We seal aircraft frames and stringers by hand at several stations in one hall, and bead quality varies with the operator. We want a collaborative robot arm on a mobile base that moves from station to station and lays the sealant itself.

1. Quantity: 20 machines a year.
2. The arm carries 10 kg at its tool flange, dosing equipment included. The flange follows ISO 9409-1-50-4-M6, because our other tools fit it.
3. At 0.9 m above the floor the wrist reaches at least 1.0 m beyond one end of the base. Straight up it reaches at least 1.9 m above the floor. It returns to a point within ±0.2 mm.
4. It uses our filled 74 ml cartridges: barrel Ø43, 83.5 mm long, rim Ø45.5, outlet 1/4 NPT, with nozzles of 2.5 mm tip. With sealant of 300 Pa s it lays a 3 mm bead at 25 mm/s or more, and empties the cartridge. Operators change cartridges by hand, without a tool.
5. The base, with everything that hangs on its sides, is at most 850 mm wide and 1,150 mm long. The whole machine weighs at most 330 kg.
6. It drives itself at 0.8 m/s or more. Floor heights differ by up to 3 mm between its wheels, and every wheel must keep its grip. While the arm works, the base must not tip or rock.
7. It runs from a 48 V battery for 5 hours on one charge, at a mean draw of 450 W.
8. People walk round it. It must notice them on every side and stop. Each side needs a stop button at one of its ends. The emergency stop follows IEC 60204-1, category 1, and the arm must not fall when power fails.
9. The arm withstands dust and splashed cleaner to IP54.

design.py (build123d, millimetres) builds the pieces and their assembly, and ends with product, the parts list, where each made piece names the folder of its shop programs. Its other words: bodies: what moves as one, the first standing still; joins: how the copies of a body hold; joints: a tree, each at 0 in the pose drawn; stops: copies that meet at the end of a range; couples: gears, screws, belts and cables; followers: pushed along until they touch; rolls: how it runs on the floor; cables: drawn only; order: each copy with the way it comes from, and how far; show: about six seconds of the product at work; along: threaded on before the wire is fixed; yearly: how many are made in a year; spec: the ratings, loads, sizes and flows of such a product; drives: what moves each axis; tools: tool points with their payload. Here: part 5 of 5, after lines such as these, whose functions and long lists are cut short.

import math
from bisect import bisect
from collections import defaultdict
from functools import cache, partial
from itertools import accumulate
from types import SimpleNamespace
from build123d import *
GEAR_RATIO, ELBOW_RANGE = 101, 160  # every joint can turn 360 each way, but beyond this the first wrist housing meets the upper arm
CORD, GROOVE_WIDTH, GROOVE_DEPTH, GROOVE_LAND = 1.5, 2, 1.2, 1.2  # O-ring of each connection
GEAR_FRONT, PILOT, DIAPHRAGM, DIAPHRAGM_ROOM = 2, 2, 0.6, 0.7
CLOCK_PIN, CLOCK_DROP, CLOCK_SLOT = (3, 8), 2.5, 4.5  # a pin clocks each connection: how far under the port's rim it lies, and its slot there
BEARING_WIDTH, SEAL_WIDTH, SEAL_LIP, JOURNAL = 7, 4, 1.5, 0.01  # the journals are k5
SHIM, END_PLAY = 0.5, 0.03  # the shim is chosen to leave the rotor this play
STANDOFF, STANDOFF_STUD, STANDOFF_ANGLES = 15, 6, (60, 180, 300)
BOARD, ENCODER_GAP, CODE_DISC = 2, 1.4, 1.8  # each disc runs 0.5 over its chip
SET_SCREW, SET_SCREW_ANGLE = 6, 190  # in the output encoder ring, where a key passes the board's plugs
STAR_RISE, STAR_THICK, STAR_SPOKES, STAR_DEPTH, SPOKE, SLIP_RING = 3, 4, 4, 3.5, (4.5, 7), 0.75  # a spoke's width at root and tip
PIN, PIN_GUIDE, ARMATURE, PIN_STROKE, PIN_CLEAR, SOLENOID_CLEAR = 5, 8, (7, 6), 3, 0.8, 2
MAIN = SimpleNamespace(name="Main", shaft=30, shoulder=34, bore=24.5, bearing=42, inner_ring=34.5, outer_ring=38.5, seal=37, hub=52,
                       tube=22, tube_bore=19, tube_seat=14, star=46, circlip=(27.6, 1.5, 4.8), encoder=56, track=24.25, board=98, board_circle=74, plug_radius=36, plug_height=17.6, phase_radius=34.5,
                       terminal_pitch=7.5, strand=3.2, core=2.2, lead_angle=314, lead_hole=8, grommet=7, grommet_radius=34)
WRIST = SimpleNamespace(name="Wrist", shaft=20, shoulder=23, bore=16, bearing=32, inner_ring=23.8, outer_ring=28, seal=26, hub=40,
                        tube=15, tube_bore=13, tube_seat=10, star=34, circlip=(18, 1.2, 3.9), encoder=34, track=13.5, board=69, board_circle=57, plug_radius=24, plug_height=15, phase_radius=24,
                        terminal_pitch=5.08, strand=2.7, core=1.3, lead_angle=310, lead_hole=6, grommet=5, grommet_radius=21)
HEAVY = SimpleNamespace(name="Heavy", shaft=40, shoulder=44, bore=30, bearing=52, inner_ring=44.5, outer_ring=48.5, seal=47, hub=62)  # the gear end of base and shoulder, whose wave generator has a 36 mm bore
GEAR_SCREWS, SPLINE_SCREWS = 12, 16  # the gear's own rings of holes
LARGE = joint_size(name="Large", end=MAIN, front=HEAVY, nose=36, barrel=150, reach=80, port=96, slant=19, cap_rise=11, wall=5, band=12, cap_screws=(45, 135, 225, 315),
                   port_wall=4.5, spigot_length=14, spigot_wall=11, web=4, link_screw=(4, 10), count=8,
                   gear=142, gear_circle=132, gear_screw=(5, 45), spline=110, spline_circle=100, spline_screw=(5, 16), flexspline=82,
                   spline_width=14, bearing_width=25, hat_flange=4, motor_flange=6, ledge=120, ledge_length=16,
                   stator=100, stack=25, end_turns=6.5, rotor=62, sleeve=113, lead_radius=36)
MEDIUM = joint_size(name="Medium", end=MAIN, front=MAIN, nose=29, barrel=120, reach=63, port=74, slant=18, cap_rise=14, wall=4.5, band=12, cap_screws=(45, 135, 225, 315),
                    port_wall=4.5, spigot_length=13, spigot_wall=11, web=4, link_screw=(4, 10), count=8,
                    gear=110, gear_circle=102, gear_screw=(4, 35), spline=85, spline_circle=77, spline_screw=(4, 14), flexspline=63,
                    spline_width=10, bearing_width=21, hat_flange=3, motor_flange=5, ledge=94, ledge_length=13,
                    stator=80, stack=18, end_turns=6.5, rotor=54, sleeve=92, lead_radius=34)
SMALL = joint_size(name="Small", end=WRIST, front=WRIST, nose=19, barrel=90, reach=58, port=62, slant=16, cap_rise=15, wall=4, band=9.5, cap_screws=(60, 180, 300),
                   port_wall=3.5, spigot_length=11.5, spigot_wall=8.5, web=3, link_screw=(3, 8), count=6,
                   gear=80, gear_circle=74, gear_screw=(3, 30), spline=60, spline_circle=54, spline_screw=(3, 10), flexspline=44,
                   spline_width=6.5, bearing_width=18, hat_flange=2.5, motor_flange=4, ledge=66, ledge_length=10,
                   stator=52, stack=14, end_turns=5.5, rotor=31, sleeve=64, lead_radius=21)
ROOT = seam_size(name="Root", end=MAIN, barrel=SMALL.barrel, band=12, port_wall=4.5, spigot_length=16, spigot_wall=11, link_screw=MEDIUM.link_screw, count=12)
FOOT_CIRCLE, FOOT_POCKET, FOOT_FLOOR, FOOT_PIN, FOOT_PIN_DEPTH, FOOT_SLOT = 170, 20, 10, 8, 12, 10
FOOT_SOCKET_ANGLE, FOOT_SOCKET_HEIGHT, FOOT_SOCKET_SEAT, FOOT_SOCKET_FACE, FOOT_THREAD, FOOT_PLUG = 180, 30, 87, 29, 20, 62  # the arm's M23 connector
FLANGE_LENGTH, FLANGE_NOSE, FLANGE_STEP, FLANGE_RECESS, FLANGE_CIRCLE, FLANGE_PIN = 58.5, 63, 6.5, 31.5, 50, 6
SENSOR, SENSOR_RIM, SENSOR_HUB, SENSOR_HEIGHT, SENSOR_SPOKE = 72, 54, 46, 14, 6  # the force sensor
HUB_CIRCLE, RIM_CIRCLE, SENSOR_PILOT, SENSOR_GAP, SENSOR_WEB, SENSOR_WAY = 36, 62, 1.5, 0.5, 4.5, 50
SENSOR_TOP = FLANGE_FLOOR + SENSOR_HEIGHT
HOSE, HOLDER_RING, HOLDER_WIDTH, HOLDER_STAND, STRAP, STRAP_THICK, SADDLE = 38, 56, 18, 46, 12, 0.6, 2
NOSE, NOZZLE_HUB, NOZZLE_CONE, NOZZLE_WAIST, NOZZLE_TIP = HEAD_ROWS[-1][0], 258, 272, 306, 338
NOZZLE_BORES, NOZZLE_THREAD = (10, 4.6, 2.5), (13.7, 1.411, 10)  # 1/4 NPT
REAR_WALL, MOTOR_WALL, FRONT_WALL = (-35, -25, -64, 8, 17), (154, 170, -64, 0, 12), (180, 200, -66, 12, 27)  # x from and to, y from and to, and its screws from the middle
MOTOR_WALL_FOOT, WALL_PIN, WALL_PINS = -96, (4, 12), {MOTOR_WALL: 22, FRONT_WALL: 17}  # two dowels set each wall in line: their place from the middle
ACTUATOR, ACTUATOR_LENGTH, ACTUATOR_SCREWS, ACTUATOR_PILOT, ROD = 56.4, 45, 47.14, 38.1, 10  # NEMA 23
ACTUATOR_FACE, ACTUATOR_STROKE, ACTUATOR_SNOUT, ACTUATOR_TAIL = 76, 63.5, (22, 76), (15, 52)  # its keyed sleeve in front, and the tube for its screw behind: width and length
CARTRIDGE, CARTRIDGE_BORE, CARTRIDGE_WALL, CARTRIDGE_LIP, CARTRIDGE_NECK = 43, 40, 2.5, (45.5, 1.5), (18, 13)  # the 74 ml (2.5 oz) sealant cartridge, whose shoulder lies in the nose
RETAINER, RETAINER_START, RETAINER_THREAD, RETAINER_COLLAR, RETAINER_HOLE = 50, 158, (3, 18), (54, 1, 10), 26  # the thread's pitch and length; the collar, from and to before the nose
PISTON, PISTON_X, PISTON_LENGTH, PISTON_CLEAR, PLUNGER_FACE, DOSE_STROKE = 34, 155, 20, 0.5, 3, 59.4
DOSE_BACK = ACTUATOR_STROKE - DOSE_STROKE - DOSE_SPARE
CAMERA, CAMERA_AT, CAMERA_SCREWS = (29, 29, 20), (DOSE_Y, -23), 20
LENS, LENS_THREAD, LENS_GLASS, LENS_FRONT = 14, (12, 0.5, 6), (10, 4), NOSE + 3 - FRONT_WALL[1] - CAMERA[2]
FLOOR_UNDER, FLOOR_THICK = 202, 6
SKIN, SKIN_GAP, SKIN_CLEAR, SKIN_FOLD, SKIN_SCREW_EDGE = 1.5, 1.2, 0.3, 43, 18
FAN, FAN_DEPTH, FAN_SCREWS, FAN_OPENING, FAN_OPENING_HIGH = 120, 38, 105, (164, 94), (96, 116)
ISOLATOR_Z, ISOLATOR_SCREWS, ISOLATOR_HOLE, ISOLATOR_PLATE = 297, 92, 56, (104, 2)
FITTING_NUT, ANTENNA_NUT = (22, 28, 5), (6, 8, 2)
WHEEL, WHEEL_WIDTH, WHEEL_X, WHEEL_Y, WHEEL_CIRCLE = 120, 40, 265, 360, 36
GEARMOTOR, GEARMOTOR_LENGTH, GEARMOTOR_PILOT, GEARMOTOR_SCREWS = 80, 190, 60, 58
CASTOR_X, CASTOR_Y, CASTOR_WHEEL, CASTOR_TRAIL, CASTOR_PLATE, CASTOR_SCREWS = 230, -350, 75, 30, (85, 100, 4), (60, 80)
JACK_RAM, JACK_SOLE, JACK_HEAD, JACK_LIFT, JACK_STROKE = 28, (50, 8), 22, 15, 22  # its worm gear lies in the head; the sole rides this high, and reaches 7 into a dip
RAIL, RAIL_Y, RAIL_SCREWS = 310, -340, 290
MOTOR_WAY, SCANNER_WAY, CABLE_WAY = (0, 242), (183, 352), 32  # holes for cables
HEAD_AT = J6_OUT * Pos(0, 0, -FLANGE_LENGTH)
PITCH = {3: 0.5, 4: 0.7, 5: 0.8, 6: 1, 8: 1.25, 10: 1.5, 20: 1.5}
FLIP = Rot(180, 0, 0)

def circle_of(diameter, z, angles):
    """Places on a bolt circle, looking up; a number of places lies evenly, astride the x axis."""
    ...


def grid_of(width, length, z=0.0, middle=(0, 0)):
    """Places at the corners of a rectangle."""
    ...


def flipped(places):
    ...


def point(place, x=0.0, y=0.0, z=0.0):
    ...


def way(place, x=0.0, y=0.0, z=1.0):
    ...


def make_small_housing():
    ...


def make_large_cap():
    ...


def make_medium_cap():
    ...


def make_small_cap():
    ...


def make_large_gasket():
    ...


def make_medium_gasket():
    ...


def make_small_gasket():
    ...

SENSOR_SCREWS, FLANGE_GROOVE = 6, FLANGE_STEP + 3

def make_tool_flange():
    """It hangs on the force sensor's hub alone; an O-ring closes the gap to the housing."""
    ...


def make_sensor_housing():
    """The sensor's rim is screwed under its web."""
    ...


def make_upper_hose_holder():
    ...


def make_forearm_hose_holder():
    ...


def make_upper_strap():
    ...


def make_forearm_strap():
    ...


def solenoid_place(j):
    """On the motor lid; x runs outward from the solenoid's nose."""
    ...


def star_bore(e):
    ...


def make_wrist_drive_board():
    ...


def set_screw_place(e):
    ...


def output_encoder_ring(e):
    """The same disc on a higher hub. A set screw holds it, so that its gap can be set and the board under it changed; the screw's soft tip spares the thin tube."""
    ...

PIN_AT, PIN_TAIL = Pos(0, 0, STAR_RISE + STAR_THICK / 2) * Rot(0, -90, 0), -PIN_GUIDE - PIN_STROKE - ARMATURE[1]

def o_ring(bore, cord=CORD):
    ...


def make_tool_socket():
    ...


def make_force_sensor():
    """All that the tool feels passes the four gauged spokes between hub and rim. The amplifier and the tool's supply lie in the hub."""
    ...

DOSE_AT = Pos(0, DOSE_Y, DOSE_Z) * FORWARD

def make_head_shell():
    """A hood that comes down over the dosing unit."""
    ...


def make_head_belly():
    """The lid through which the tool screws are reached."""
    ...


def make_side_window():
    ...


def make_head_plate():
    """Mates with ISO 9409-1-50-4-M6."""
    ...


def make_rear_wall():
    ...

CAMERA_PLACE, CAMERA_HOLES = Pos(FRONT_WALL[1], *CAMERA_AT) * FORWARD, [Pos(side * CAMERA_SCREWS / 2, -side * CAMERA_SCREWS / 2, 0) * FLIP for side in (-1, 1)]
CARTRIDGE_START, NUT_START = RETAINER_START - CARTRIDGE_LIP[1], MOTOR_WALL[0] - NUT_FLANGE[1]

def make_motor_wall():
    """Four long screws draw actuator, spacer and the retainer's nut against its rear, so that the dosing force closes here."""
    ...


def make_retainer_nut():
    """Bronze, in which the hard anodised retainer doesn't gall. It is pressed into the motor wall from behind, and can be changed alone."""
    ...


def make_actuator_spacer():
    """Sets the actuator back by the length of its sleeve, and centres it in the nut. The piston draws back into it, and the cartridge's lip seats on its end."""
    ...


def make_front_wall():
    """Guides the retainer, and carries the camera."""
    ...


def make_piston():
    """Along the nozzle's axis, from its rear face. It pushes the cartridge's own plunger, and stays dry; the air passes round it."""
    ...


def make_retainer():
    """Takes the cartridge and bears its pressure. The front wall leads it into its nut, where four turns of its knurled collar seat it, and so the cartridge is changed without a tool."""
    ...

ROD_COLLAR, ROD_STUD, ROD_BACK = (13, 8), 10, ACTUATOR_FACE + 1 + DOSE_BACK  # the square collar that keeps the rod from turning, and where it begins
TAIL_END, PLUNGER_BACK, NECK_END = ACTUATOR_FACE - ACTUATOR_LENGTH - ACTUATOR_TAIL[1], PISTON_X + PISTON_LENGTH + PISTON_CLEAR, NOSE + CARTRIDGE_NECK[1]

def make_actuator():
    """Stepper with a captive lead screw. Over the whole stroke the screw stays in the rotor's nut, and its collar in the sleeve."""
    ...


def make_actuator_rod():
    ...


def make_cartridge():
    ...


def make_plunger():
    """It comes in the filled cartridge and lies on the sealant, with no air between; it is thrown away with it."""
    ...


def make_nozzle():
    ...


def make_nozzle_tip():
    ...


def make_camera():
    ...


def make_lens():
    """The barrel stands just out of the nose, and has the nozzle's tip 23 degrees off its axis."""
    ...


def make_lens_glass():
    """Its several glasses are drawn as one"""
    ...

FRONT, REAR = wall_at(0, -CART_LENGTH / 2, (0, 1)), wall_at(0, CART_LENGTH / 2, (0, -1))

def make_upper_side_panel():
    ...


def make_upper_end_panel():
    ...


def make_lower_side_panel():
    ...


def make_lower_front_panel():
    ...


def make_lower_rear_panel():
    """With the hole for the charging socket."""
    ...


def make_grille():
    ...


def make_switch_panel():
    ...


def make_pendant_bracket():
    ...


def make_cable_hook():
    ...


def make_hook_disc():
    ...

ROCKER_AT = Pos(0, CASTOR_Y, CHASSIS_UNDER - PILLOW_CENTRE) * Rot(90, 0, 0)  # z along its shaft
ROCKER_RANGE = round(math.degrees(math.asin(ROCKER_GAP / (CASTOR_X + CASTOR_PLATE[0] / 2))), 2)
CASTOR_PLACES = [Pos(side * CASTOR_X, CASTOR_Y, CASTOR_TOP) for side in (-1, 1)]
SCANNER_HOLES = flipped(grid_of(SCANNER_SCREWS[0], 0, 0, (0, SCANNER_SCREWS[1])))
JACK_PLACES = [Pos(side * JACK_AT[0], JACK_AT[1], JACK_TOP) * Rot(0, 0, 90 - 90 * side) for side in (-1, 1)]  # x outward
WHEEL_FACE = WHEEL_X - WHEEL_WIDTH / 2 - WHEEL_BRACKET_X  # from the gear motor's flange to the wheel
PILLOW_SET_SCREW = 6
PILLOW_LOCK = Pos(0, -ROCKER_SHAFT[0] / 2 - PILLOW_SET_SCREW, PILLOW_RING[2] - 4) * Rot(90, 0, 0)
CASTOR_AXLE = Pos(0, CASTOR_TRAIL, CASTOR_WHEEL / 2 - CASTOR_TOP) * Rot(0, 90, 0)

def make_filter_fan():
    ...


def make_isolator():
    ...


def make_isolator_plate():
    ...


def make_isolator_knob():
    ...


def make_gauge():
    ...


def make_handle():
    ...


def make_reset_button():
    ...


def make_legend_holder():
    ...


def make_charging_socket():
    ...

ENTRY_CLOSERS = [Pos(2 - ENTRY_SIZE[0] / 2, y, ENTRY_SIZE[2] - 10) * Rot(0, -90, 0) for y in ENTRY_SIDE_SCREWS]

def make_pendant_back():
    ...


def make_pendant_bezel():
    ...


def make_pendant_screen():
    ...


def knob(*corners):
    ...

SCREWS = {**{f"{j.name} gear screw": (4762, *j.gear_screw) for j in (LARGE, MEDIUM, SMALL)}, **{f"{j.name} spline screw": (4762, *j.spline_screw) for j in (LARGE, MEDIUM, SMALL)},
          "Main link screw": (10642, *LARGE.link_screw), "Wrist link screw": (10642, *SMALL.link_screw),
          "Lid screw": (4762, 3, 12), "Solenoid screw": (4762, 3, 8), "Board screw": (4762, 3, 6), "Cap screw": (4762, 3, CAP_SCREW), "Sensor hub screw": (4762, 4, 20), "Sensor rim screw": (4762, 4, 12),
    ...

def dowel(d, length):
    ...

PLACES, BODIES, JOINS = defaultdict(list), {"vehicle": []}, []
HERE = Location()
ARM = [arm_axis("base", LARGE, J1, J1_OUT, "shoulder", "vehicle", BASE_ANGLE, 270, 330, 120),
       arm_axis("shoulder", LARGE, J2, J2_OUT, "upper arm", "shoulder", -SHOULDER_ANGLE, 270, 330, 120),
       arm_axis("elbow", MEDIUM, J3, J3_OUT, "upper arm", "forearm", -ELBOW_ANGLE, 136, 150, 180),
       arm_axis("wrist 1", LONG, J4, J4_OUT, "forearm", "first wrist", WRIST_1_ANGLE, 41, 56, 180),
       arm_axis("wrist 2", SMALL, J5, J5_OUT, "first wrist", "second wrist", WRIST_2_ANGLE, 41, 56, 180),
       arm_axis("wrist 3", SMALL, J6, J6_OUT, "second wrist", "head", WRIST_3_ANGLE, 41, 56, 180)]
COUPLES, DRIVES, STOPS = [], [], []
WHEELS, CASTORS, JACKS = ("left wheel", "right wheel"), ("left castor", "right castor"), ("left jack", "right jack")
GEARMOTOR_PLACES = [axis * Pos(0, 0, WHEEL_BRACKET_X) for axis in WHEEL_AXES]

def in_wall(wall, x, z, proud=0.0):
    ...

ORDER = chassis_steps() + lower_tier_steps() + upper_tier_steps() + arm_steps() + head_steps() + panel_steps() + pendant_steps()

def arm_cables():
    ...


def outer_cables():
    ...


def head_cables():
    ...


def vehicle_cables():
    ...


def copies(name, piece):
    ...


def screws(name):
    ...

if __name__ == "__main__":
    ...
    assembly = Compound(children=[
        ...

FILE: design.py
        *copies("Wrist drive board", make_wrist_drive_board()),  # Wrist drive board
        *copies("Wrist output encoder ring", output_encoder_ring(WRIST)),  # Wrist output encoder ring
        *copies("Small housing", make_small_housing()),  # Small housing
        *copies("Tool flange", make_tool_flange()),  # Tool flange
        *copies("Force sensor", make_force_sensor()),  # Force sensor
        *screws("Sensor hub screw"),  # Sensor hub screw
        *copies("Flange O-ring", o_ring(SENSOR - 2 * GROOVE_DEPTH)),  # Flange O-ring
        *copies("Sensor housing", make_sensor_housing()),  # Sensor housing
        *screws("Sensor rim screw"),  # Sensor rim screw
        *copies("Tool socket", make_tool_socket()),  # Tool socket
        *copies("Large gasket", make_large_gasket()),  # Large gasket
        *copies("Large cap", make_large_cap()),  # Large cap
        *screws("Cap screw"),  # Cap screw
        *copies("Medium gasket", make_medium_gasket()),  # Medium gasket
        *copies("Medium cap", make_medium_cap()),  # Medium cap
        *copies("Small gasket", make_small_gasket()),  # Small gasket
        *copies("Small cap", make_small_cap()),  # Small cap
        *copies("Upper hose holder", make_upper_hose_holder()),  # Upper hose holder
        *copies("Upper strap", make_upper_strap()),  # Upper strap
        *copies("Forearm hose holder", make_forearm_hose_holder()),  # Forearm hose holder
        *copies("Forearm strap", make_forearm_strap()),  # Forearm strap
        *copies("Motor wall", make_motor_wall()),  # Motor wall
        *copies("Retainer nut", make_retainer_nut()),  # Retainer nut
        *copies("Actuator spacer", make_actuator_spacer()),  # Actuator spacer
        *copies("Dosing actuator", make_actuator()),  # Dosing actuator
        *copies("Actuator rod", make_actuator_rod()),  # Actuator rod
        *screws("Actuator screw"),  # Actuator screw
        *copies("Piston", make_piston()),  # Piston
        *copies("Retainer", make_retainer()),  # Retainer
        *copies("Cartridge", make_cartridge()),  # Cartridge
        *copies("Plunger", make_plunger()),  # Plunger
        *copies("Front wall", make_front_wall()),  # Front wall
        *copies("Camera", make_camera()),  # Camera
        *screws("Camera screw"),  # Camera screw
        *copies("Lens", make_lens()),  # Lens
        *copies("Lens glass", make_lens_glass()),  # Lens glass
        *copies("Head plate", make_head_plate()),  # Head plate
        *copies("Tool pin", dowel(FLANGE_PIN, 16)),  # Tool pin

        *copies("Rear wall", make_rear_wall()),  # Rear wall
        *screws("Wall screw"),  # Wall screw
        *copies("Wall pin", dowel(*WALL_PIN)),  # Wall pin
        *copies("Head shell", make_head_shell()),  # Head shell
        *copies("Side window", make_side_window()),  # Side window
        *screws("Hood screw"),  # Hood screw
        *copies("Nozzle", make_nozzle()),  # Nozzle
        *copies("Nozzle tip", make_nozzle_tip()),  # Nozzle tip
        *screws("Tool screw"),  # Tool screw
        *copies("Head belly", make_head_belly()),  # Head belly
        *screws("Belly screw"),  # Belly screw
        *copies("Lower side panel", make_lower_side_panel()),  # Lower side panel
        *copies("Handle", make_handle()),  # Handle
        *screws("Lower panel screw"),  # Lower panel screw
        *copies("Upper side panel", make_upper_side_panel()),  # Upper side panel
        *screws("Upper panel screw"),  # Upper panel screw
        *copies("Lower front panel", make_lower_front_panel()),  # Lower front panel
        *copies("Isolator", make_isolator()),  # Isolator
        *copies("Isolator knob", make_isolator_knob()),  # Isolator knob
        *copies("Switch panel", make_switch_panel()),  # Switch panel
        *copies("Isolator plate", make_isolator_plate()),  # Isolator plate
        *screws("Isolator screw"),  # Isolator screw
        *screws("Octagon screw"),  # Octagon screw
        *copies("Battery gauge", make_gauge()),  # Battery gauge
        *copies("Legend holder", make_legend_holder()),  # Legend holder
        *copies("Reset button", make_reset_button()),  # Reset button
        *copies("Lower rear panel", make_lower_rear_panel()),  # Lower rear panel
        *copies("Charging socket", make_charging_socket()),  # Charging socket
        *copies("Upper end panel", make_upper_end_panel()),  # Upper end panel
        *copies("Filter fan", make_filter_fan()),  # Filter fan
        *copies("Grille", make_grille()),  # Grille
        *copies("Pendant back", make_pendant_back()),  # Pendant back
        *copies("Pendant bezel", make_pendant_bezel()),  # Pendant bezel
        *copies("Pendant screen", make_pendant_screen()),  # Pendant screen
        *copies("Pendant stop collar", knob((34, 0), (30, 8))),  # Pendant stop collar
        *copies("Pendant stop button", knob((20, 8), (20, 13), (32, 15), (32, 24, 3))),  # Pendant stop button
        *copies("Pendant power button", knob((18, 0), (18, 3, 1))),  # Pendant power button
        *copies("Pendant bracket", make_pendant_bracket()),  # Pendant bracket
        *screws("Bracket screw"),  # Bracket screw
        *copies("Cable hook", make_cable_hook()),  # Cable hook
        *copies("Hook disc", make_hook_disc()),  # Hook disc
        *screws("Hook screw"),  # Hook screw
    ])

# ================================================================ the product

GREY, RED, WHITE, BLACK, FRAME_GREY = "#8b8d8c paint", "#d2261e paint", "#eeeeec paint", "#1b1b1d paint", "#3c3e41 paint"
BAR, CASTING, STEEL, SHEET, PLATE, SPRING = "aluminium 6061-T6", "aluminium A356", "mild steel S235", "steel DC01", "aluminium 5052-H32", "stainless spring steel 301"
SIZES, MOTOR_ENDS = (LARGE, MEDIUM, SMALL), (MAIN, WRIST)
GEAR_PARTS = ("circular spline", "roller inner ring", "roller outer ring", "flexspline", "wave generator")
# Gear's size and the grams of its parts; the motor's name with its continuous power and torque, and the grams of stator and rotor; the N m at which the brake slips
CATALOGUE = {"Large": (32, (450, 720, 1250, 250, 430), "frameless servo motor 100 x 25, 48 V 750 W, 3.6 N m, with thermistor", 1050, 400, 6),
             "Medium": (25, (190, 350, 620, 120, 160), "frameless servo motor 80 x 18, 48 V 570 W, 1.8 N m continuous, 4.5 N m peak, with thermistor", 460, 205, 3),
             "Small": (17, (62, 148, 308, 62, 50), "frameless servo motor 52 x 14, 48 V 170 W, 0.55 N m, with thermistor", 175, 40, 1)}


def made(material, finish, *names, **more):
    return {name: {"folder": name.lower().replace(" ", "_"), "material": material, "finish": finish, **more} for name in names}


def sized(piece, sizes=SIZES):
    return [f"{size.name} {piece}" for size in sizes]


def bought(name, finish, grams, threads=(), material=None):
    return {"bought": name, "finish": finish, "grams": grams, **({"threads": list(threads)} if threads else {}), **({"material": material} if material else {})}


def threads(places, d, depth, pitch=None, male=False):
    """Threads that run against the z of their places."""
    return [{"male": male, "d": d, "pitch": pitch or PITCH[d], "from": point(place), "to": point(place, z=-depth)} for place in places]


def joint_parts():
    parts, seal = {}, lambda shaft, bore: bought(f"rotary shaft seal {shaft}x{bore}x{SEAL_WIDTH} NBR", "black rubber", 3, material="rubber NBR")
    for j in SIZES:
        gear, grams, motor, stator_grams, rotor_grams, slips = CATALOGUE[j.name]
        holes = threads(flipped(circle_of(j.spline_circle, GEAR_FRONT, SPLINE_SCREWS)), j.spline_screw[0], j.spline_width)
        name = f"strain wave gear SHG-{gear}-100-2SH-SP with crossed roller bearing, hollow shaft of {j.nose} mm bore shortened to {j.spline_width + 2:g} mm"
        for piece, mass in zip(GEAR_PARTS, grams):
            parts[f"{j.name} {piece}"] = bought(name, "steel", mass, holes * (piece == "circular spline"), "bearing steel 100Cr6")
        parts |= {f"{j.name} stator": bought(motor, "copper", stator_grams), f"{j.name} rotor": bought(motor, "blackened steel", rotor_grams),
                  f"{j.name} tolerance ring": bought(f"tolerance ring {j.end.shaft - 1} x {star_bore(j.end):g} x {STAR_THICK}, slips at {slips} N m", "stainless steel", 1, material=SPRING),
                  f"{j.name} nose seal": seal(j.nose_track, j.nose_seal),
                  f"{j.name} O-ring": {"bought": f"ORING {j.spigot - 2 * GROOVE_DEPTH:g}x{CORD}"}}
    for e, bearing, grams in ((HEAVY, 6808, (12, 21)), (MAIN, 6806, (9, 17)), (WRIST, 6804, (7, 11))):
        parts |= {f"{e.name} bearing {piece} ring": bought(f"deep groove ball bearing {bearing}-2Z", "steel", mass, material="bearing steel 100Cr6") for piece, mass in zip(("inner", "outer"), grams)}
        parts[f"{e.name} shaft seal"] = seal(e.shaft, e.seal)
    for e, bearing, clip_grams, poles, disc_grams in ((MAIN, 6806, 3, 64, (26, 45)), (WRIST, 6804, 1.2, 32, (10, 23))):
        parts |= {f"{e.name} lead grommet": bought(f"rubber grommet {e.grommet} x {BOARD}", "black rubber", 0.2, material="silicone"),
                  f"{e.name} bearing shim": bought(f"shim ring for the outer ring of bearing {bearing}, {SHIM} thick, in steps of 0.02", "steel", 1, material="spring steel"),
                  f"{e.name} circlip": {**bought(f"circlip DIN 471 {e.shaft - 1} x {e.circlip[1]}", "blackened steel", clip_grams, material="spring steel"), "flexible": True},
                  f"{e.name} cable bush": bought(f"slit cable grommet bush for a {e.tube_bore} mm hole", "black plastic", 0.5, material="PA6"),
                  f"{e.name} lead bush": bought(f"slit cable grommet bush for a {e.lead_hole} mm hole", "black plastic", 0.2, material="PA6")}
        for piece, bore, mass, holes in zip(("motor", "output"), (e.shaft - 2, e.tube), disc_grams, ((), threads([set_screw_place(e)], 3, SET_SCREW))):
            parts[f"{e.name} {piece} encoder ring"] = bought(f"absolute magnetic code disc {e.encoder} x {bore} on a steel hub, nonius tracks of {poles} and {poles - 1} pole pairs", "blackened steel", mass, holes)
    solenoid = "locking solenoid 48 V, 12 W to pull and 1 W to hold, with hardened 5 mm bolt and 2.5 N spring, 3 mm stroke"
    return parts | {"Brake solenoid": bought(solenoid, "zinc steel", 20), "Brake pin": bought(solenoid, "steel", 4),
                    "Standoff": bought(f"hexagon standoff M3 x {STANDOFF}, male and female", "brass", 3, threads([HERE], 3, STANDOFF_STUD, male=True) + threads([Pos(0, 0, STANDOFF)], 3, 7), "brass C360")}


ACTUATOR_NAME, CASTOR_NAME = f"captive stepper linear actuator NEMA 23 with lead screw, stroke {ACTUATOR_STROKE} mm, 48 V 2.5 A, 900 N, stalls at 1100 N", f"swivel castor {CASTOR_WHEEL} mm, 150 kg"
CARTRIDGE_NAME, PILLOW_NAME = "sealant cartridge 74 ml (2.5 oz), filled, with wiper plunger, outlet 1/4 NPT", "pillow block ball bearing UCP205"
WHEEL_MOTOR_NAME, ISOLATOR_NAME, PENDANT_NAME = "servo gear motor 48 V 400 W, planetary 20:1, with brake and encoder", "battery isolator switch 48 V 150 A", "teach pendant 12 inch, 24 V 10 W, with emergency stop"
NOZZLE_NAME, LENS_NAME, ENTRY_NAME = "sealant nozzle 1/4 NPT with 2.5 mm tip", "S-mount lens M12, 70 degrees", "split cable entry frame 112 x 36 with rubber inserts"
JACK_NAME = f"levelling jack: linear actuator with 24 V 25 W gear motor and driver, self-locking lead screw, polyurethane sole, {JACK_STROKE} mm stroke, pushes 500 N, holds 3000 N, with switches for top and floor contact"
FITTING_THREAD = threads([HERE], 22, 14, 1, male=True)

PIECES = {
    **made(CASTING, GREY, *sized("housing"), "Long housing", "Elbow bend"),
    **made("ASA", RED, *sized("cap")),
    **made("ASA", WHITE, "Head shell"),
    **made("PETG", RED, "Head belly"),
    **made("ASA", "black plastic", "Upper hose holder", "Forearm hose holder"),
    **made("PETG", "#15171a plastic", "Side window"),
    **made("foam", "black rubber", *sized("gasket")),
    **made("rubber NBR", "black rubber", *sized("seam band"), "Root seam band"),
    **made("acetal (POM)", "black plastic", *sized("slide ring")),
    **made("acetal (POM)", "white plastic", "Piston"),
    **made(BAR, "aluminium", "Foot", "Shoulder flare", "Elbow collar", "Root collar", "Forearm collar", "Upper tube", "Forearm tube", "Sensor housing", "Tool flange", *sized("output flange"), *sized("cable tube"),
           *sized("motor housing"), *sized("motor lid"), "Head plate", "Rear wall", "Motor wall", "Front wall", "Actuator spacer"),
    **made("phosphor bronze", "bronze", "Retainer nut", threads=threads([Pos(0, 0, MOTOR_WALL[1])], RETAINER, MOTOR_WALL[1] - CARTRIDGE_START, RETAINER_THREAD[0])),
    **made(BAR, "aluminium", "Retainer", threads=threads([Pos(0, 0, RETAINER_START) * FLIP], RETAINER, RETAINER_THREAD[1], RETAINER_THREAD[0], male=True)),
    **made("alloy steel 42CrMo4", "steel", *sized("rotor shaft")),
    **made("wear steel 450 HB", "steel", *sized("brake star", MOTOR_ENDS)),
    **made("FR4", "green plastic", *sized("drive board", MOTOR_ENDS)),
    **made(SHEET, WHITE, "Upper side panel", "Upper end panel", "Upper corner", "Upper post", "Lower side panel", "Lower front panel", "Lower rear panel", "Stop corner", "Antenna corner", "Lower post", "Scanner post"),
    **made(SHEET, RED, "Side skirt", "End skirt", "Corner skirt", "Skirt post"),
    **made(SHEET, BLACK, "Grille", "Switch panel"),
    **made("stainless steel 304", "stainless steel", "Pendant bracket", "Cable hook", "Hook disc"),
    **made(PLATE, RED, "Deck", "Tier plate"),
    **made(PLATE, WHITE, "Deck sheet"),
    **made(PLATE, "aluminium", "Tray"),
    **made(STEEL, FRAME_GREY, "Chassis plate", "Floor plate", "Waist side", "Waist end", "Lower column", "Lower pad", "Wheel bracket", "Jack pad", "Scanner bridge",
           "Rocker", "Rocker shaft", "Spine", "Arm plate", "Front plate", "Upper column", "Upper pad"),
    **joint_parts(),
    **{name: {"bought": f"ISO{standard} M{size}x{length}"} for name, (standard, size, length) in SCREWS.items()},
    "Upper panel screw": {"bought": "ISO7380 M6x10", "finish": "blackened steel"},
    "Octagon screw": {"bought": "ISO7380 M4x12", "finish": "blackened steel"},
    "Trim screw": {"bought": "ISO7380 M4x6", "finish": "stainless steel"},
    "Hook screw": {"bought": "ISO7380 M5x6", "finish": "zinc steel"},
    "Wall pin": {"bought": f"ISO2338 {WALL_PIN[0]}x{WALL_PIN[1]}"},
    "Set screw": bought(f"set screw M3 x {SET_SCREW} with nylon tip", "blackened steel", 0.2, threads([HERE], 3, SET_SCREW, male=True)),
    "Pillow set screw": {"bought": f"ISO4026 M6x{PILLOW_SET_SCREW}"},
    "Clinch nut": {"bought": "CLINCH M6"},
    "Foot pin": {"bought": f"ISO2338 {FOOT_PIN}x20"},
    "Tool pin": {"bought": f"ISO2338 {FLANGE_PIN}x16"},
    "Clock pin": {"bought": f"ISO2338 {CLOCK_PIN[0]}x{CLOCK_PIN[1]}"},
    "Foot socket": bought("keyed panel socket M23, 48 V 28 A with two data pairs", "nickel", 45, threads([HERE], FOOT_THREAD, 10, male=True) + threads([Pos(0, 0, 20)], 23, 10, 1, male=True)),
    "Foot plug": bought("keyed cable plug M23 with cord grip, 48 V 28 A with two data pairs", "nickel", 90, threads([Pos(0, 0, 20)], 23, 9, 1)),
    "Root O-ring": {"bought": f"ORING {ROOT.spigot - 2 * GROOVE_DEPTH:g}x{CORD}"},
    "Flange O-ring": {"bought": f"ORING {SENSOR - 2 * GROOVE_DEPTH:g}x{CORD}"},
    "Force sensor": bought("six-axis strain gauge sensor 72 x 14 with amplifier and tool supply, 500 N and 30 N m, 48 V 1 W", "aluminium", 120, threads(circle_of(RIM_CIRCLE, SENSOR_TOP, SENSOR_SCREWS), 4, 10), "aluminium 7075-T6"),
    "Tool socket": bought("panel socket M8, eight pins, 24 V 2 A", "nickel", 6, threads([HERE], 8, 7, 1, male=True)),
    "Upper strap": {**bought("worm-drive hose clamp band 100-120 x 12", "stainless steel", 32, material="stainless steel 304"), "flexible": True},
    "Forearm strap": {**bought("worm-drive hose clamp band 80-100 x 12", "stainless steel", 28, material="stainless steel 304"), "flexible": True},
    "Dosing actuator": bought(ACTUATOR_NAME, "black paint", 620, threads(grid_of(ACTUATOR_SCREWS, ACTUATOR_SCREWS, ACTUATOR_FACE), 4, 11)),
    "Actuator rod": bought(ACTUATOR_NAME, "stainless steel", 115, threads([Pos(0, 0, PISTON_X + ROD_STUD)], 6, ROD_STUD, male=True)),
    "Cartridge": bought(CARTRIDGE_NAME, "white plastic", 120, threads([Pos(0, 0, NECK_END)], NOZZLE_THREAD[0], CARTRIDGE_NECK[1], NOZZLE_THREAD[1]), "HDPE"),
    "Plunger": bought(CARTRIDGE_NAME, "white plastic", 7, material="LDPE"),
    "Nozzle": bought(NOZZLE_NAME, "#c8404e plastic", 6, threads([Pos(0, 0, NECK_END)], NOZZLE_THREAD[0], NOZZLE_THREAD[2], NOZZLE_THREAD[1], male=True), "PP"),
    "Nozzle tip": bought(NOZZLE_NAME, "black plastic", 2, material="PP"),
    "Camera": bought("machine vision camera 29 mm, S-mount, power over Ethernet 3 W", "black paint", 40, threads(CAMERA_HOLES, 3, 7) + threads([Pos(0, 0, CAMERA[2])], LENS_THREAD[0], LENS_THREAD[2] + 2, LENS_THREAD[1])),
    "Lens": bought(LENS_NAME, "black paint", 5, threads([HERE], LENS_THREAD[0], LENS_THREAD[2], LENS_THREAD[1], male=True)),
    "Lens glass": bought(LENS_NAME, "clear", 0.8, material="glass"),
    "Hose socket": bought(f"flanged conduit fitting with locking clip, for {HOSE} mm hose", "black plastic", 30, material="PA6"),
    "Hose sleeve": bought(f"corrugated bend guard for {HOSE} mm hose", "#1c2430 plastic", 6, material="PA6"),
    "Hose cuff": bought(f"chafe guard cuff for {HOSE} mm hose", "black rubber", 28, material="rubber CR"),
    "Deck socket": bought(f"bulkhead conduit fitting with locking clip, for {HOSE} mm hose", "black plastic", 30, material="PA6"),
    "Wheel motor": bought(WHEEL_MOTOR_NAME, "black paint", 3600, threads(grid_of(GEARMOTOR_SCREWS, GEARMOTOR_SCREWS), 6, 14)),
    "Wheel hub": bought(WHEEL_MOTOR_NAME, "steel", 700, threads(circle_of(WHEEL_CIRCLE, WHEEL_FACE, 4), 6, 14)),
    "Wheel": bought("drive wheel 120 x 40 with polyurethane tyre, 300 kg", "#7a5230 plastic", 1500),
    "Pillow block": bought(PILLOW_NAME, "dark grey paint", 720, material="cast iron"),
    "Pillow block ring": bought(PILLOW_NAME, "steel", 80, threads([PILLOW_LOCK * Pos(0, 0, -1.5)], 6, PILLOW_SET_SCREW - 1.5), "bearing steel 100Cr6"),
    "Castor plate": bought(CASTOR_NAME, "zinc steel", 330),
    "Castor fork": bought(CASTOR_NAME, "zinc steel", 400),
    "Castor wheel": bought(CASTOR_NAME, "dark grey plastic", 280),
    "Parking jack": bought(JACK_NAME, "black paint", 950),
    "Jack ram": bought(JACK_NAME, "zinc steel", 350),
    "Laser scanner": bought("safety laser scanner 107 x 118 x 80, 275 degrees, with Ethernet range data, 24 V 4 W", "black plastic", 670, threads(SCANNER_HOLES, 5, 10)),
    "Grommet": bought(f"rubber grommet {CABLE_WAY} x {FLOOR_THICK}", "black rubber", 4, material="rubber EPDM"),
    "Battery": bought("LiFePO4 battery 48 V 50 Ah 100 A with BMS protection and thermistor", "black plastic", 26000),
    "Wheel driver": bought("two-axis servo driver 48 V 2 x 25 A with 24 V logic supply, safe stop 1 and brake outputs", "aluminium", 900),
    "Rail": bought(f"mounting rail EN 60715 35 x 7.5, {RAIL} long", "zinc steel", 105, material=STEEL),
    "Fuse": bought("three-way fuse holder 80 V DC with fuses 63 A, 10 A and 20 A", "light grey plastic", 240),
    "Contactor": bought("safety contactor 48 V 80 A, coil 24 V 5 W", "grey plastic", 450),
    "Converter": bought("DC converter 48 V to 24 V 10 A, 240 W", "aluminium", 600),
    "Safety controller": bought("safety controller 24 V 6 W, two channels, with delayed outputs and Ethernet", "yellow plastic", 350),
    "Dosing driver": bought("stepper driver 48 V 3 A with input fuse, CAN and two-channel safe torque off", "grey plastic", 180),
    "Control box": bought("arm control box DC 48 V 350 W, 20 A peak, with safety board and 24 V 60 W logic supply", "aluminium", 4300),
    "Computer": bought("process computer 24 V 40 W with Ethernet switch, CAN and radio", "dark grey paint", 1800),
    "Filter fan": bought("filter fan 120 mm with finger guards, 24 V 5 W", "black plastic", 330, threads(flipped(grid_of(FAN_SCREWS, FAN_SCREWS)), 4, 12)),
    "Isolator": bought(ISOLATOR_NAME, "black plastic", 380, threads(grid_of(ISOLATOR_SCREWS, ISOLATOR_SCREWS, -SKIN), 4, 12)),
    "Isolator plate": bought("face plate 104 x 104 for a battery isolator", "black plastic", 22, material="PA6-GF30"),
    "Legend holder": bought("legend plate holder for a 22 mm button", "black plastic", 2, material="PA6"),
    "Isolator knob": bought(ISOLATOR_NAME, "#d2261e plastic", 50),
    "Battery gauge": bought("battery gauge 48 V 0.5 W, snap-in", "#59625c plastic", 35, material="ABS"),
    "Handle": bought("recessed grip, snap-in", "black plastic", 8, material="PA6"),
    "Stop button": bought("emergency stop button 22 mm, two channels, 24 V 2 A", "#d2261e plastic", 55, FITTING_THREAD),
    "Reset button": bought("push button 22 mm, 24 V 2 A", "#1f6fd0 plastic", 35, FITTING_THREAD),
    "Charging socket": bought("touch-proof keyed charging socket 22 mm, 58 V 20 A, with four lagging pilot contacts", "black plastic", 40, FITTING_THREAD),
    "Charge relay": bought("DC relay 80 V 40 A, normally open, coil 24 V 2 W", "black plastic", 120),
    "Fitting nut": bought("lock nut M22 x 1", "black plastic", 3, threads([Pos(0, 0, FITTING_NUT[2])], 22, FITTING_NUT[2], 1)),
    "Antenna": bought("WLAN stub antenna, bulkhead", "black plastic", 14, threads([HERE], 6, 12, 0.75, male=True)),
    "Antenna nut": bought("lock nut M6 x 0.75", "brass", 0.5, threads([Pos(0, 0, ANTENNA_NUT[2])], 6, ANTENNA_NUT[2], 0.75)),
    "Entry frame": bought(ENTRY_NAME, "black plastic", 90, threads(ENTRY_CLOSERS, 4, 7), "PA6"),
    "Entry insert": bought(ENTRY_NAME, "#4a4c4e rubber", 90, material="rubber EPDM"),
    "Pendant back": bought(PENDANT_NAME, "#55585c plastic", 900),
    "Pendant bezel": bought(PENDANT_NAME, "#6fa9d2 plastic", 400),
    "Pendant screen": bought(PENDANT_NAME, "#6c7466 plastic", 270),
    "Pendant stop collar": bought(PENDANT_NAME, "#e0b422 plastic", 8),
    "Pendant stop button": bought(PENDANT_NAME, "#d2261e plastic", 17),
    "Pendant power button": bought(PENDANT_NAME, "#35d6a4 plastic", 5),
}


def hinge(name, on, moves, place, **more):
    return {"name": name, "type": "hinge", "on": on, "moves": moves, "at": point(place), "axis": way(place), **more}


def slide(name, on, moves, place, start, end, **more):
    return {**hinge(name, on, moves, place, **more), "type": "slide", "range": [start, end]}


JOINTS = [*(hinge(a.name, a.on, a.moves, a.at, range=[side * (ELBOW_RANGE if a.name == "elbow" else 360) - a.angle for side in (-1, 1)]) for a in ARM),
          *(hinge(a.rotor, a.housing, a.rotor, a.at) for a in ARM),
          *(slide(a.pin, a.housing, a.pin, a.at * solenoid_place(a.size) * PIN_AT, 0, PIN_STROKE, holds_by=a.brake) for a in ARM),
          slide("dose", "head", "piston", HEAD_AT * DOSE_AT, -DOSE_BACK, DOSE_STROKE),
          slide("plunger", "head", "plunger", HEAD_AT * DOSE_AT, 0, NOSE - CARTRIDGE_WALL - PLUNGER_BACK - PLUNGER_FACE),
          *(hinge(wheel, "vehicle", wheel, at) for wheel, at in zip(WHEELS, GEARMOTOR_PLACES)),
          hinge("rocker", "vehicle", "rocker", ROCKER_AT, range=[-ROCKER_RANGE, ROCKER_RANGE], holds_by="load"),
          *(slide(jack, "vehicle", jack, at * FLIP, 0, JACK_STROKE) for jack, at in zip(JACKS, JACK_PLACES)),
          *(hinge(castor, "rocker", castor, at) for castor, at in zip(CASTORS, CASTOR_PLACES)),
          *(hinge(castor + " wheel", castor, castor + " wheel", at * CASTOR_AXLE) for castor, at in zip(CASTORS, CASTOR_PLACES)),
          hinge("isolator", "vehicle", "isolator knob", in_wall(FRONT, 0, ISOLATOR_Z), holds_by=["Isolator knob-1", "Isolator-1"])]
SEAM = [(4, -15, -8, -35, -11, 23, 0), (4, -25, -16, -28, -8, 23, 12), (7, -40, -19, -21, -8, 20, 25), (-13, -36, -25, -23, -14, 12, 37), (-32, -49, -5, -20, -30, -9, DOSE_STROKE)]

product = {
    "name": "Mobile sealing robot",
    "yearly": 20,
    "pieces": PIECES,
    "bodies": BODIES,
    # Every screw of the arm, the head, the wheels and the frames is set with medium thread locker.
    "joins": JOINS,
    # The ranges are the bare arm's; for each job the controller narrows them, to spare the hose and to keep arm and head off each other and off the vehicle
    "joints": JOINTS,
    "couples": COUPLES,
    # The sealant holds the plunger back against the piston.
    "followers": [{"joint": "plunger", "between": ["Plunger-1", "Piston-1"], "toward": -1}],

    # Forward, the cartridge's floor ends the plunger's way before the actuator reaches its own stop.
    "stops": STOPS + [{"joint": "dose", "at": -DOSE_BACK, "between": ["Actuator rod-1", "Dosing actuator-1"]}]
             + [{"joint": "rocker", "at": side * ROCKER_RANGE, "between": ["Rocker-1", "Chassis plate-1"]} for side in (-1, 1)],
    # The piston's 900 N put 7.2 bar on the sealant: at 300 Pa s that is 12 ml a minute, or a 3 mm bead at 28 mm/s. Its stroke gives 74 ml.
    # The speeds are what the drives can do; the control box holds shoulder and elbow to 30 degrees a second and 1.2 rad/s2, so that the vehicle stands.
    "drives": DRIVES + [{"joint": "dose", "by": ["Dosing actuator-1", "Actuator rod-1"], "rated": 900, "peak": 1100, "speed": 5}],
    # The arm's rated 10 kg take in the head; here they come on top of it
    "tools": [{"on": "Tool flange-1", "at": point(HEAD_AT), "payload_kg": 10}],
    "rolls": {"along": [0, 1, 0], "wheels": [[wheel, f"Wheel-{k + 1}"] for k, wheel in enumerate(WHEELS)] + [[castor + " wheel", f"Castor wheel-{k + 1}"] for k, castor in enumerate(CASTORS)]},
    # 48 V, 100 A, from the battery (red and blue, 10 mm2) through the 63 A fuse and then the isolator; the gauge lies on the battery's data socket.
    #   The charging socket is dead until a charger's pilot pair (grey) closes the charge relay, which lies behind a 20 A fuse ahead of the isolator.
    #   The charger's plug bridges a second pilot pair (yellow), and for so long the safety controller keeps the wheels' torque off and their brakes closed.
    # 48 V drives, 63 A, behind two contactors in series: the control box's arm bus (20 A peak), the wheel driver (2 x 25 A peak) and the dosing driver (3 A).
    # 48 V arm bus, which the control box cuts off at 20 A (red and blue), with its RS-485 pair (grey): to the plug on the foot, and from drive board to drive board to the force sensor, which makes the tool socket's 24 V.
    #   Each pole has three 8 A contacts in every plug and three PTFE cores in its strand (AWG 18, from the elbow on AWG 20), so that this one cut-off guards the whole chain.
    #   Each board drives its motor (orange; 25 A crest in the main joints, 7 A in the wrists) and its brake solenoid (blue), and reads both code discs and the motor's thermistor (white, a branch of the motor's lead).
    #   On each board a second processor with its own supply reads the output disc, reports by itself, and can cut the gate drivers' supply and the brake's current.
    #   The control box's safety board compares both reports; if they differ or fail, it has the safety controller drop the contactors.
    #   The discs are absolute. Each joint's zero is measured on the finished arm and kept on its board, and the control box keeps the count of whole turns.
    # The wheel driver feeds both gear motors with their brakes and encoders, and the dosing driver the actuator through the hose (orange); the computer commands both (violet, CAN).
    # 24 V, 10 A, never switched off by a stop, from the converter behind its own 10 A fuse (grey): safety controller, the logic of control box, pendant and wheel driver, front fan,
    #   and the computer, which feeds the rear fan and both antennas.
    # Ethernet (green) runs from the computer to the control box, the safety controller, both scanners, whose range data it steers by, and through the hose to the camera, with its power.
    # The safety controller feeds and reads both stop buttons, the reset button, both scanners and both jacks (yellow), and the pendant's stop through the control box.
    #   It frees the arm only while both jacks stand on the floor, and the wheels only while both are up and the arm is parked.
    #   A scanner gives a protective stop: arm and wheels slow down under power and stand watched on two channels until the field is clear, and the dosing driver's torque is cut (yellow).
    #   A stop button gives the same slowing, and 0.5 s later both contactors drop and all brakes close (IEC 60204-1, category 1). Only if the power fails do the pins catch a moving arm.
    # A harness is three loose strands that twist in the cable tubes; their crimped contacts pass the tubes and are then latched into the keyed plugs. A motor's cores end in screw terminals.
    #   The plugs are left out, and each other bundle is drawn as one cable
    "cables": arm_cables() + outer_cables() + head_cables() + vehicle_cables(),
    "order": ORDER,
    "show": [{"move": {"roll": 400}, "seconds": 1.2},
             {"move": dict.fromkeys(JACKS, JACK_LIFT), "seconds": 0.3},
             *({"move": dict(zip([*(a.name for a in ARM), "dose"], pose)), "seconds": 0.9, "steady": pose[-1] > 0} for pose in SEAM),
             {"move": {a.name: 0 for a in ARM}, "seconds": 1},
             {"move": dict.fromkeys(JACKS, 0), "seconds": 0.3},
             {"move": {"roll": 0}, "seconds": 1}],
    "spec": {"grams": 260000, "volts": 48, "watts": 450, "run_hours": 5, "mates": [["Tool flange-1", "PCD 50"], ["Foot-1", "PCD 170"]]},
}
